A company that builds inspection quadcopters needs a bare frame for 10-inch propellers, to which it fits its own motors, boards and battery. Its machines fly outdoors, often in damp weather, and sometimes hit things. A broken arm must then be replaceable with hand tools, and one spare must fit any corner. The company renews its supply contract each year after comparing prices. This is a middle-priced product: cost matters, but not at the expense of stiffness or weight.

The maker is a sheet-routing shop. Each operator tends several machines, so work should be finished in one clamping. The smallest cutter in stock is 2 mm.

Boards and motors are already chosen, so their fixings are given. The battery lies on top, on a deck with nothing standing proud, and is held by straps 15 mm wide and 2 mm thick.

| Need | Target or limit |
|---|---|
| Yearly volume | 10,000 frames |
| Take-off mass | 8 kg |
| Full thrust, four motors | twice the take-off weight |
| Motor rise at full thrust | 5 mm at most |
| Frame mass | 360 g at most |
| Frame size, for its transport tray | 380 × 380 × 50 mm at most |
| Gap between 254 mm propeller discs | 50 mm at least |
| Disc to body, seen from above | 15 mm at least |
| Motor fixing | four M3 on circles of 16 to 19 mm; shaft end 5.5 mm across |
| Controller and motor driver | M3 on a 30.6 mm square; stack 45 × 45 × 25 mm, fixings up to 18 mm above its seat |
| Small boards, one place at each end | M3 on squares of 20 to 30.6 mm |
| Battery | 190 × 65 mm |

**Design reasoning**

**What the flight loads ask**

Full thrust is 2 × 8 × 9.81 / 4 = 39 N per motor, upward at the arm's end. With a frame of about 320 g, the buyer's equipment weighs (8 − 0.32) × 9.81 = 75 N. I take all of it as lying on the top deck. At full throttle it presses with 150 N.

**Where the motors stand**

Neighbouring axes must be at least 254 + 50 = 304 mm apart. A 310 mm square would do for that, but would bring the discs to 9.4 mm from the battery's corners, where 15 mm is needed. I choose a 320 mm square, which leaves 66 mm between discs. Each motor is then 320/√2 = 226.3 mm from the centre. More spacing would lengthen the arms, and so add weight and bending.

**How to hold four arms**

| Option | Result |
|---|---|
| One-piece cross | Needs a 353 mm square of sheet, and one broken arm scraps it |
| Two full-length strips, stacked | Adds a 6 mm layer: 51 mm high, over the limit; motors at two heights |
| Carbon tubes, 10 mm outside, 8 mm inside | Stiff enough and light, but need clamps and motor mounts that cannot be cut flat in one clamping |
| Four flat arms between two plates | One spare fits everywhere; every piece is flat. Chosen |

**Arm thickness and material**

The main plate's edge crosses the arm's centreline 53 mm from the centre, leaving a 173 mm cantilever. The arm tapers from 23.4 mm at the heel to 14 mm at the neck. For an effective width of 19 mm, 6 mm thickness and 55 GPa:

39 × 173³ / (3 × 55,000 × 342) = 3.6 mm rise.

- At 5 mm thick the rise is 3.6 × (6/5)³ = 6.2 mm, over the limit.
- At 8 mm thick, four 42 g arms gain 56 g, which takes the frame to about 376 g.
- Glass-epoxy at about 22 GPa would rise 9 mm.
- Aluminium arms of this size would weigh 4 × 27.8 cm³ × 2.7 = 300 g before any plate is added.

So the arms are 6 mm twill carbon-epoxy, with fibres along and across. At the outer screw hole, the stress is 39 × 186.3 / (19.3 × 6²/6) = 63 MPa, against a specified bending strength of 600 MPa.

**Closing the clamp**

Thrust pries the arm up against the main plate and presses its root on the bottom plate. Two M3 screws on the arm's centreline, at 40 and 21.6 mm from the centre, close the joint. If they alone took the couple, the outer one would see 39 × 186.3 / 18.4 + 39 = 430 N. Tightening to 0.7 N m gives about 0.7 / (0.2 × 0.003) = 1,170 N of preload.

A third screw passes through a wing of the root. The wing puts solid arm under its head and nut, so preload squeezes the stack and does not bend the plates. Both wings are drilled, although each corner uses only one, so that one arm fits all corners. Neighbouring roots meet at 45° faces with 0.3 mm of play.

Taking the root's reaction at the inner screw, the main plate's edge carries 39 × 204.7 / 31.4 = 254 N, 13 mm beyond the outer screw. Over the arm's width less the hole, that is 254 × 13 / (19.3 × 3²/6) = 114 MPa in 3 mm plate. This bending runs at 45° to the plate's fibres, where it has less than 600 MPa, so it needs a proof load.

**Boards, bay and propeller room**

The 21.6 mm screws are 35 mm long and continue upward as board posts on the 30.6 mm square. Boards seat on the post nuts, 2.4 mm above the main plate. A 25 mm standoff would leave 22.6 mm for the stack; a 30 mm one leaves 27.6 mm. The posts reach 20.7 mm above the seat. The inner standoffs stand on the arms' centrelines, 40 mm from the centre, with 50.6 mm between their faces for the 45 mm boards.

The wing screws' nuts lie under the boards. Countersinks 7.1 mm across let these M3 × 14 screws sit 0.4 mm deep, so that they fill their nuts and end level with the board seat.

The body is 210.5 mm long. Its rounded ears, which carry the end standoffs, stay 23.1 mm outside the propeller discs. The battery's corners come closer, to √(65² + 127.5²) − 127 = 16.1 mm. That counts on a centred battery: a shift of 1.2 mm sideways or 2.4 mm lengthways takes the gap down to 15 mm, so how far it can shift in its straps must still be checked. Diagonal slots in each end of the main plate take the small boards. Paired M3 holes are there for brackets or ties.

**Holding the battery**

All screws in the top plate are countersunk 0.1 mm under flush. Strap slots in the top and bottom plates line up, and a notch in the main plate's side lets a strap pass between them. Beside a 65 mm battery, 35 − 32.5 = 2.5 mm of each top slot stays open, with a 3 mm rim outside it. Slots 1 mm further in would leave 1.5 mm, too tight for a 2 mm strap. Straps can also go round the top plate's necks, where barbs stop them sliding off.

A square carbon edge can chafe through a strap and drop the battery in flight. So the bottom plate's underside and both faces of the top plate have 0.2 mm edge breaks. The top plate's lower edges are cut with an undercutting bit, whose 2.8 mm head passes the 3 mm slots, to keep to one clamping.

With all 150 N midway along the 71.7 mm between an inner and an end standoff, and 26.7 mm of net width, the top plate sees 150 × 71.7/4 / (26.7 × 3²/6) = 67 MPa.

**Pieces and making**

| Piece | Count | Material | Process |
|---|---|---|---|
| Arm | 4 | 6 mm 3K twill carbon-epoxy, 0/90 | Routed |
| Bottom, main and top plates | 1 each | 3 mm, same laminate | Routed and countersunk |
| Standoff M3 × 30 | 8 | Anodised aluminium | Bought |
| Countersunk M3 × 8, 14, 20, 35 | 12, 4, 4, 4 | Zinc-plated steel | Bought |
| M3 nut | 8 | Zinc-plated steel | Bought |

Moulding could give shaped arms, but with short fibres it loses stiffness, and with cloth it needs hand lay-up. A laser burns the resin and a die splits the plies. Routing with diamond-coated carbide under extraction keeps continuous fibres at this volume. It asks for all countersinks and lead-ins on one face of each piece, and for inside corners of at least 1 mm radius; the tightest here are 1.2 mm. A frame's four arms are cut side by side from one sheet, so that the clamp grips them alike.

**Assembly, wiring and repair**

The clamp is built upside down: main plate, arms, bottom plate, then screws dropped in from above, with standoffs and nuts held below. Jig pins in the post and shaft holes set the arms, because clearance in the screw holes alone would let a motor swing about 1.6 mm. The post pins draw back before the post screws go in. The end standoffs follow; then the frame is turned over for the top plate. Every screw gets medium threadlocker.

Motor leads are taped along the arms and enter the bay's open sides. Carbon and steel conduct, so the boards need insulating grommets that lift them off the nuts.

To change an arm, remove the top plate and boards, take out its three screws, ease the others and draw it out. That is slower than an outside clamp would be, and is the price of putting the board posts through the joint.

**Check against the brief**

| Target | Verdict |
|---|---|
| 10,000 a year, middle price | Routing suits the volume; not costed |
| 8 kg, twice the weight in thrust | To be tested: the arm bears a tenth of its strength, but the main plate bends at 45° to its fibres |
| Rise ≤5 mm | Arm alone 3.6 mm; plates and joint to be tested |
| Mass ≤360 g | Met by estimate, 320 g |
| Size | Met: 353 × 353 × 45 mm |
| Disc gap ≥50 mm | Met: 66 mm, over 63 mm with arms swung in their holes |
| Disc to body ≥15 mm | Met by the frame: 23.1 mm, over 22 mm with an arm swung; met by the battery only while it is centred: 16.1 mm, over 15.5 mm with an arm swung, with its shift in the straps to be checked |
| Motor fixing | Met: slots for 16 to 19 mm circles, 6.5 mm shaft hole |
| Main boards | Met if the grommets lift them by 27.6 − 25 = 2.6 mm at most: 50.6 mm between standoffs, 27.6 mm high, posts 20.7 mm |
| Small boards | Met: slots for 20 to 30.6 mm squares |
| Battery and straps | Fit met with straps round the necks, which the battery overhangs, and at the slots, where it leaves 2.5 mm for a 2 mm strap; the edges that straps pull on are broken |
| Hand repair, one spare | Fit met, with the top plate and boards off; a spare from another sheet may differ in thickness, so its grip is to be tested |
| Damp | To be tested: carbon touching zinc and aluminium can corrode them |

Two more points need trials. With an assumed 135 g motor and propeller, the arm's first mode is near √(10,900/0.135)/2π = 45 Hz, which the motor crosses at about 2,700 rpm. The nuts are plain, so they depend on threadlocker, which must be renewed after each repair.

design.py (build123d, millimetres) builds the pieces and their assembly, and ends with product, the parts list, where each made piece names the folder of its shop programs. Its other words: bodies: what moves as one, the first standing still; joints: a tree, each at 0 in the pose drawn; order: each copy with the way it comes from, and how far; part_of: the larger machine; carries: the load of its use; yearly: how many are made in a year; spec: the ratings, loads, sizes and flows of such a product.

FILE: design.py
"""Bare 10-inch quadcopter frame: four arms clamped between two plates, and a top plate on eight standoffs."""

from math import asin, atan2, cos, dist, radians, sin, sqrt

from build123d import *


# Sheet and layers
# Every flat piece is carbon, bought to 55 GPa and 600 MPa in bending at least, its fibres along and across the piece
LAMINATE = "3K twill carbon-fibre epoxy sheet, 0/90"
SHOP_GRADE = "phenolic laminate"
PLATE_T = 3
ARM_T = 6  # a frame's four arms are cut side by side from one sheet, so that the clamp grips them alike
BAY_H = 30
EDGE_BREAK = 0.2  # under the bottom plate and on both faces of the top plate, where straps pull; all other edges are square, and eased by tumbling
LEAD_IN = 0.3  # in the underside, where the screws enter
ARM_Z = PLATE_T
MAIN_Z = ARM_Z + ARM_T
BAY_Z = MAIN_Z + PLATE_T
TOP_Z = BAY_Z + BAY_H
HEIGHT = TOP_Z + PLATE_T

# Fasteners
THREAD_D = 3  # M3
PITCH = 0.5
HOLE_D = 3.2  # ISO 273 fine, M3
SLOT_W = 3.2  # every slot that takes an M3 screw
SINK_D = 6.5  # 90 degree countersink for ISO 7046 M3
HEAD_D, HEAD_H = 5.5, 1.65  # ISO 7046 M3
HEAD_SUNK = (SINK_D - HEAD_D) / 2 - (HEAD_H - (HEAD_D - THREAD_D) / 2)  # a seated head lies so far under the face
CLAMP_SINK_D = 7.1  # deeper, so that the clamp screws fill their nuts
CLAMP_LIFT = (CLAMP_SINK_D - SINK_D) / 2
RECESS_D, RECESS_W, RECESS_H, RECESS_FOOT_D = 3.2, 0.7, 1.8, 1  # cross recess H1
TIP_CHAMFER = 0.3
NUT_AF, NUT_H = 5.5, 2.4  # ISO 4032 M3
STANDOFF_D, STANDOFF_EDGE, STANDOFF_LEAD = 6, 0.2, 0.3
PLATE_SCREW_L = 8
CLAMP_SCREW_L = 14  # ends level with its nut, and so with the boards' seat on the post nuts
ARM_SCREW_L = 20
POST_L = 35

# Layout
MOTOR_SPACING = 320  # keeps the propeller discs 15 mm clear of the battery's corners
ARM_ANGLES = (45, 135, 225, 315)
MOTOR_R = MOTOR_SPACING / sqrt(2)
STACK = 30.6  # hole square of the controller and motor driver boards, M3
SMALL_STACK = 20  # hole square of small boards, 20 x 20
POST_R = STACK / sqrt(2)
STANDOFF_R = 40  # inner standoffs, on the arms' centrelines
END_X, END_Y = 100, 16.75  # end standoffs
PAIR_Y = 5  # the clamp screws and the accessory holes stand in pairs about the centreline
CLAMP_X = 20

# Arm: along x from the frame's centre
ROOT_W = 23.4  # at the heel, where the taper starts
ROOT_PLAY = 0.3  # between the 45 degree faces of neighbouring roots
POINT_R, HEEL_R = 2, 3
NECK_W, NECK_R = 14, 4
PAD_W = 29  # over the lobes, before they are rounded
LOBE_X, LOBE_R = 9, 2  # each side of the motor axis
FLANK_W = 24.5  # across the hollow flanks
NOSE_R = 5
SHAFT_HOLE_D = 6.5
MOTOR_CIRCLES = (16, 19)  # motor mount: 4 x M3 on circles of 16 to 19
TIP_HOLE_D, TIP_HOLE_X = 6, 16.3

# All plates
BODY_W = 76
STRAP_SLOT_L, STRAP_SLOT_W, STRAP_SLOT_Y = 30, 3, 33.5

# Forked ends of the main and top plates
WAIST_X, WAIST_Y, WAIST_R = 74.5, 23.25, 5
EAR_R = 5.25
FORK_X, FORK_Y, FORK_R = 88.3, 10, 2.5

# Bottom plate
BOTTOM_L, BOTTOM_CORNER_R = 76, 6

# Main plate
SIDE_NOTCH_Y, SIDE_NOTCH_X, SIDE_NOTCH_MOUTH_X = 31, 12.5, 20
SHOULDER_X = 36
MAIN_CORNER_R = 4
END_BAY_X = 62.5
ACCESSORY_X = (34.5, 81)

# Top plate
DECK_X, DECK_FOOT_X, DECK_R = 37.7, 40.3, 4
BARB_FOOT_X, BARB_X, BARB_Y = 61, 63, 27.7
BARB_R = 0.5
NOOK_R = 1.2  # smallest inside corner, for a 2 mm cutter
SPINE_W = 8.6
WINDOW_END_R = 2
MID_WINDOW_L, MID_WINDOW_Y = 48.6, 19.7  # overall length, and the apex
END_WINDOW_L, END_WINDOW_Y, END_WINDOW_X = 31, 14.3, 60.5


def four(x, y):
    """A place and its mirror images in both centrelines."""
    return [(x, y), (-x, y), (-x, -y), (x, -y)]


POSTS = four(STACK / 2, STACK / 2)
CLAMP_SCREWS = four(CLAMP_X, PAIR_Y)
INNER_STANDOFFS = four(STANDOFF_R / sqrt(2), STANDOFF_R / sqrt(2))
END_STANDOFFS = four(END_X, END_Y)
MOTORS = four(MOTOR_SPACING / 2, MOTOR_SPACING / 2)
STANDOFFS = INNER_STANDOFFS + END_STANDOFFS
WING_X, WING_Y = (CLAMP_X + PAIR_Y) / sqrt(2), (CLAMP_X - PAIR_Y) / sqrt(2)  # a clamp screw's place on its arm
WING_R = PAIR_Y - ROOT_PLAY / 2
ARM_HOLES = [(STANDOFF_R, 0), (POST_R, 0), (WING_X, WING_Y), (WING_X, -WING_Y)]  # both wings are drilled, so that one arm fits every corner
BOTTOM_HOLES = POSTS + CLAMP_SCREWS + INNER_STANDOFFS
MAIN_HOLES = BOTTOM_HOLES + END_STANDOFFS + [place for x in ACCESSORY_X for place in four(x, PAIR_Y)]


def touch(point, centre, radius, side):
    """Where a line from the point touches the circle: side 1 passes left of it, -1 right."""
    reach = dist(point, centre)
    way = atan2(centre[1] - point[1], centre[0] - point[0]) + side * asin(radius / reach)
    run = sqrt(reach**2 - radius**2)
    return point[0] + run * cos(way), point[1] + run * sin(way)


def nearest(sketch, *points):
    """The sketch's corners at these points."""
    return [sketch.vertices().sort_by_distance((*point, 0))[0] for point in points]


def underside(part):
    return part.faces().sort_by(Axis.Z)[0]


def upper_face(part):
    return part.faces().sort_by(Axis.Z)[-1]


def screw_hole_mouths(face):
    return [edge for edge in face.edges() if edge.is_closed and abs(edge.radius - HOLE_D / 2) < 0.01]


def forked_profile(side, radii):
    """Outline of a long plate, from a quarter of its side and the radii of that side's corners."""
    ear, waist, fork = (END_X, END_Y), (WAIST_X, WAIST_Y), (FORK_X, FORK_Y)
    outer, inner = touch(waist, ear, EAR_R, 1), touch(fork, ear, EAR_R, -1)
    with BuildSketch() as profile:
        with BuildLine():
            FilletPolyline(*side, waist, outer, radius=[*radii, WAIST_R])
            ThreePointArc(outer, (END_X + EAR_R, END_Y), inner)
            FilletPolyline(inner, fork, (FORK_X, 0), radius=FORK_R)
            Polyline((FORK_X, 0), (0, 0), side[0])
        make_face()
        mirror(about=Plane.XZ)
        mirror(about=Plane.YZ)
    return profile.sketch


def window_pair(length, apex_y):
    """Two triangular windows, back to back across the spine."""
    x, base, apex = length / 2 - WINDOW_END_R, SPINE_W / 2, (0, apex_y)
    right = touch(apex, (x, base + WINDOW_END_R), WINDOW_END_R, 1)
    left = (-right[0], right[1])
    with BuildSketch() as windows:
        with BuildLine():
            FilletPolyline(left, apex, right, radius=NOOK_R)
            RadiusArc(right, (x, base), WINDOW_END_R)
            Line((x, base), (-x, base))
            RadiusArc((-x, base), left, WINDOW_END_R)
        make_face()
        mirror(about=Plane.XZ)
    return windows.sketch


def diagonal_slots(near, far, width):
    """Four slots at 45 degrees, whose ends' centres lie near and far from the middle."""
    with BuildSketch() as slots:
        with PolarLocations((near + far) / 2, 4, start_angle=45):
            SlotCenterToCenter(far - near, width)
    return slots.sketch


def make_arm():
    point = (ROOT_PLAY / sqrt(2), 0)
    wing = (WING_X, WING_Y + WING_R * sqrt(2))
    heel = (wing[0] + wing[1] - ROOT_W / 2, ROOT_W / 2)
    rear_lobe, front_lobe = (MOTOR_R - LOBE_X, PAD_W / 2), (MOTOR_R + LOBE_X, PAD_W / 2)
    neck = (rear_lobe[0] - (PAD_W - NECK_W) / 2, NECK_W / 2)
    nose = (front_lobe[0] + PAD_W / 2, 0)

    def both(*points):
        return [(x, side * y) for x, y in points for side in (1, -1)]

    with BuildPart() as arm:
        with BuildSketch() as outline:
            with BuildLine():
                Polyline(point, wing, heel, neck, rear_lobe)
                ThreePointArc(rear_lobe, (MOTOR_R, FLANK_W / 2), front_lobe)
                Line(front_lobe, nose)
                mirror(about=Plane.XZ)
            make_face()
            fillet(nearest(outline, *both(neck)), NECK_R)
            fillet(nearest(outline, *both(rear_lobe, front_lobe)), LOBE_R)
            fillet(nearest(outline, nose), NOSE_R)
            # the root is a spearhead, whose wings fill the clamp under the clamp screws' heads and nuts
            fillet(nearest(outline, point), POINT_R)
            fillet(nearest(outline, *both(wing)), WING_R)
            fillet(nearest(outline, *both(heel)), HEEL_R)
            with Locations((MOTOR_R, 0)):
                add(diagonal_slots(MOTOR_CIRCLES[0] / 2, MOTOR_CIRCLES[1] / 2, SLOT_W), mode=Mode.SUBTRACT)
        extrude(amount=ARM_T)
        with Locations((MOTOR_R, 0)):
            Hole(SHAFT_HOLE_D / 2)
        with Locations((MOTOR_R + TIP_HOLE_X, 0)):
            Hole(TIP_HOLE_D / 2)
        with Locations(ARM_HOLES):
            Hole(HOLE_D / 2)
        chamfer(screw_hole_mouths(underside(arm.part)), LEAD_IN)
    return arm.part


def make_bottom_plate():
    with BuildPart() as plate:
        with BuildSketch():
            RectangleRounded(BOTTOM_L, BODY_W, BOTTOM_CORNER_R)
            with GridLocations(0, 2 * STRAP_SLOT_Y, 1, 2):
                SlotOverall(STRAP_SLOT_L, STRAP_SLOT_W, mode=Mode.SUBTRACT)
        extrude(amount=PLATE_T)
        chamfer(underside(plate.part).edges(), EDGE_BREAK)
        # heads sunk in the underside, so that the frame lies flat
        with Locations(Plane.XY.reverse()), Locations(POSTS + INNER_STANDOFFS):
            CounterSinkHole(HOLE_D / 2, SINK_D / 2, counter_sink_angle=90)
        with Locations(Plane.XY.reverse()), Locations(CLAMP_SCREWS):
            CounterSinkHole(HOLE_D / 2, CLAMP_SINK_D / 2, counter_sink_angle=90)
    return plate.part


def make_main_plate():
    side = [(0, SIDE_NOTCH_Y), (SIDE_NOTCH_X, SIDE_NOTCH_Y), (SIDE_NOTCH_MOUTH_X, BODY_W / 2), (SHOULDER_X, BODY_W / 2)]
    with BuildPart() as plate:
        with BuildSketch():
            add(forked_profile(side, [MAIN_CORNER_R] * 3))
            with GridLocations(2 * END_BAY_X, 0, 2, 1):
                add(diagonal_slots(SMALL_STACK / sqrt(2), POST_R, SLOT_W), mode=Mode.SUBTRACT)
        extrude(amount=PLATE_T)
        with Locations(MAIN_HOLES):
            Hole(HOLE_D / 2)
        chamfer(screw_hole_mouths(underside(plate.part)), LEAD_IN)
        # the end standoffs' screws are sunk in the underside
        with Locations(Plane.XY.reverse()), Locations(END_STANDOFFS):
            CounterSinkHole(HOLE_D / 2, SINK_D / 2, counter_sink_angle=90)
    return plate.part


def make_top_plate():
    side = [(0, BODY_W / 2), (DECK_X, BODY_W / 2), (DECK_FOOT_X, WAIST_Y), (BARB_FOOT_X, WAIST_Y), (BARB_X, BARB_Y)]
    with BuildPart() as plate:
        with BuildSketch():
            add(forked_profile(side, [DECK_R, DECK_R, NOOK_R, BARB_R]))
            add(window_pair(MID_WINDOW_L, MID_WINDOW_Y), mode=Mode.SUBTRACT)
            with GridLocations(2 * END_WINDOW_X, 0, 2, 1):
                add(window_pair(END_WINDOW_L, END_WINDOW_Y), mode=Mode.SUBTRACT)
            with GridLocations(0, 2 * STRAP_SLOT_Y, 1, 2):
                SlotOverall(STRAP_SLOT_L, STRAP_SLOT_W, mode=Mode.SUBTRACT)
        extrude(amount=PLATE_T)
        chamfer(upper_face(plate.part).edges(), EDGE_BREAK)
        # cut from above with an undercutting bit, to keep to one clamping
        chamfer(underside(plate.part).edges(), EDGE_BREAK)
        # heads sunk under the battery
        with Locations(Plane.XY.offset(PLATE_T)), Locations(STANDOFFS):
            CounterSinkHole(HOLE_D / 2, SINK_D / 2, counter_sink_angle=90)
    return plate.part


def make_standoff():
    with BuildPart() as standoff:
        Cylinder(STANDOFF_D / 2, BAY_H, align=(Align.CENTER, Align.CENTER, Align.MIN))
        chamfer(standoff.edges().filter_by(GeomType.CIRCLE), STANDOFF_EDGE)
        Hole(THREAD_D / 2)
        chamfer(standoff.edges().filter_by(GeomType.CIRCLE).sort_by(SortBy.RADIUS)[:2], STANDOFF_LEAD)
    return standoff.part


def make_screw(length):
    """ISO 7046 countersunk screw: the top of the head at z = 0, the shank toward -z."""
    r, rim = THREAD_D / 2, HEAD_H - (HEAD_D - THREAD_D) / 2
    with BuildPart() as screw:
        with BuildSketch(Plane.XZ):
            Polygon((0, 0), (0, -length), (r - TIP_CHAMFER, -length), (r, TIP_CHAMFER - length), (r, -HEAD_H), (HEAD_D / 2, -rim), (HEAD_D / 2, 0), align=None)
        revolve(axis=Axis.Z)
        for plane in (Plane.XZ, Plane.YZ):
            with BuildSketch(plane):
                Polygon((-RECESS_D / 2, 0), (-RECESS_FOOT_D / 2, -RECESS_H), (RECESS_FOOT_D / 2, -RECESS_H), (RECESS_D / 2, 0), align=None)
            extrude(amount=RECESS_W / 2, both=True, mode=Mode.SUBTRACT)
    return screw.part


def make_nut():
    corner = NUT_AF / 2 / cos(radians(30))
    drop = (corner - NUT_AF / 2) / sqrt(3)  # 30 degree chamfer on the corners
    with BuildPart() as nut:
        with BuildSketch():
            RegularPolygon(NUT_AF / 2, 6, major_radius=False)
        extrude(amount=NUT_H)
        with BuildSketch(Plane.XZ):
            Polygon((THREAD_D / 2, 0), (NUT_AF / 2, 0), (2 * corner - NUT_AF / 2, 2 * drop), (2 * corner - NUT_AF / 2, NUT_H - 2 * drop), (NUT_AF / 2, NUT_H), (THREAD_D / 2, NUT_H), align=None)
        revolve(axis=Axis.Z, mode=Mode.INTERSECT)
    return nut.part


def from_below(place, face_z):
    """The location of a countersunk screw that goes up into the underside at face_z."""
    return Location((*place, face_z + HEAD_SUNK), (180, 0, 0))


if __name__ == "__main__":
    arm, standoff, nut = make_arm(), make_standoff(), make_nut()
    plate_screw, clamp_screw, arm_screw, post = (make_screw(length) for length in (PLATE_SCREW_L, CLAMP_SCREW_L, ARM_SCREW_L, POST_L))
    assembly = Compound(children=[
        Location((0, 0, 0)) * make_bottom_plate(),  # Bottom plate-1
        *[Location((0, 0, ARM_Z), (0, 0, angle)) * arm for angle in ARM_ANGLES],  # Arm
        Location((0, 0, MAIN_Z)) * make_main_plate(),  # Main plate-1
        Location((0, 0, TOP_Z)) * make_top_plate(),  # Top plate-1
        *[Location((*place, BAY_Z)) * standoff for place in STANDOFFS],  # Standoff
        *[from_below(place, 0) * post for place in POSTS],  # Post screw
        *[from_below(place, CLAMP_LIFT) * clamp_screw for place in CLAMP_SCREWS],  # Clamp screw
        *[from_below(place, 0) * arm_screw for place in INNER_STANDOFFS],  # Arm screw
        *[from_below(place, MAIN_Z) * plate_screw for place in END_STANDOFFS],  # Plate screw
        *[Location((*place, HEIGHT - HEAD_SUNK)) * plate_screw for place in STANDOFFS],  # Plate screw
        *[Location((*place, BAY_Z)) * nut for place in POSTS + CLAMP_SCREWS],  # Nut
    ])


def routed(folder):
    # LAMINATE has a black twill face and grey cut edges
    return {"folder": folder, "material": SHOP_GRADE, "stock": LAMINATE, "finish": "#2b292b plastic"}


def bought_screw(length):
    # tightened to 0.7 N m, with a drop of medium threadlocker in its nut or standoff against vibration
    thread = {"male": True, "d": THREAD_D, "pitch": PITCH, "from": [0, 0, -HEAD_H], "to": [0, 0, -length]}
    return {"bought": f"countersunk screw ISO 7046-2 M3x{length}, cross recess, 8.8, zinc plated", "material": "steel", "finish": "zinc steel", "threads": [thread]}


def copies(name, first, last):
    return [f"{name}-{n}" for n in range(first, last + 1)]


UP, DOWN = [0, 0, 1], [0, 0, -1]
TAKE_OFF_KG = 8
FRAME_G = 320
LOAD_N = round((TAKE_OFF_KG - FRAME_G / 1000) * 9.81)  # all that the buyer adds, taken as lying on the top plate
THRUST_TO_WEIGHT = 2  # full throttle at the rated mass
THRUST_N = round(THRUST_TO_WEIGHT * TAKE_OFF_KG * 9.81 / 4)

# The frame is sold bare: nothing in it moves, and it has no drive, board, cable or supply of its own.
product = {
    "name": "10-inch carbon quadcopter frame",
    "yearly": 10000,
    "part_of": "quadcopter",
    "pieces": {
        "Bottom plate": routed("bottom_plate"),
        "Arm": routed("arm"),
        "Main plate": routed("main_plate"),
        "Top plate": routed("top_plate"),
        "Standoff": {"bought": f"aluminium round spacer M3 x {BAY_H}, threaded, outside {STANDOFF_D}, clear anodised", "material": "aluminium", "finish": "anodised aluminium", "grams": 1.8,
                     "threads": [{"male": False, "d": THREAD_D, "pitch": PITCH, "from": [0, 0, 0], "to": [0, 0, BAY_H]}]},
        "Post screw": bought_screw(POST_L),
        "Clamp screw": bought_screw(CLAMP_SCREW_L),
        "Arm screw": bought_screw(ARM_SCREW_L),
        "Plate screw": bought_screw(PLATE_SCREW_L),
        "Nut": {"bought": "ISO4032 M3", "finish": "zinc steel"},
    },
    "bodies": {"frame": ["Bottom plate-1"]},
    "joints": [],
    # The clamp is built upside down on a jig: four pins through the post holes locate both plates and the arms' roots, and a pin in
    # each shaft hole sets that arm's angle. Each screw drops in from above and hangs by its head, and one gripper holds its nut or
    # standoff under it while the driver turns. The four pins draw back for the posts; the frame is turned over for the top plate.
    "order": [
        {"put": ["Main plate-1"]},
        *[{"put": [name], "from": DOWN, "travel": 20} for name in copies("Arm", 1, 4)],
        {"put": ["Bottom plate-1"], "from": DOWN, "travel": 20},
        {"put": copies("Arm screw", 1, 4), "from": DOWN, "travel": 25},
        {"put": copies("Standoff", 1, 4), "from": UP, "travel": 30},
        {"put": copies("Clamp screw", 1, 4), "from": DOWN, "travel": 20},
        {"put": copies("Nut", 5, 8), "from": UP, "travel": 30},
        {"put": copies("Post screw", 1, 4), "from": DOWN, "travel": 40},
        {"put": copies("Nut", 1, 4), "from": UP, "travel": 30},
        {"put": copies("Plate screw", 1, 4), "from": DOWN, "travel": 20},
        {"put": copies("Standoff", 5, 8), "from": UP, "travel": 30},
        {"put": ["Top plate-1"], "from": UP, "travel": 20},
        {"put": copies("Plate screw", 5, 12), "from": UP, "travel": 15},
    ],
    "carries": [{"on": ["Top plate-1"], "newtons": LOAD_N}],
    "spec": {
        "size": [353, 353, HEIGHT],
        "grams": FRAME_G,
        "mates": [["Main plate-1", f"holes {STACK}"], ["Arm-1", f"PCD {MOTOR_CIRCLES[1]}"]],
        "loads": [{"on": f"Arm-{n}", "newtons": THRUST_N, "way": UP, "at": [*place, MAIN_Z]} for n, place in enumerate(MOTORS, 1)],
    },
}
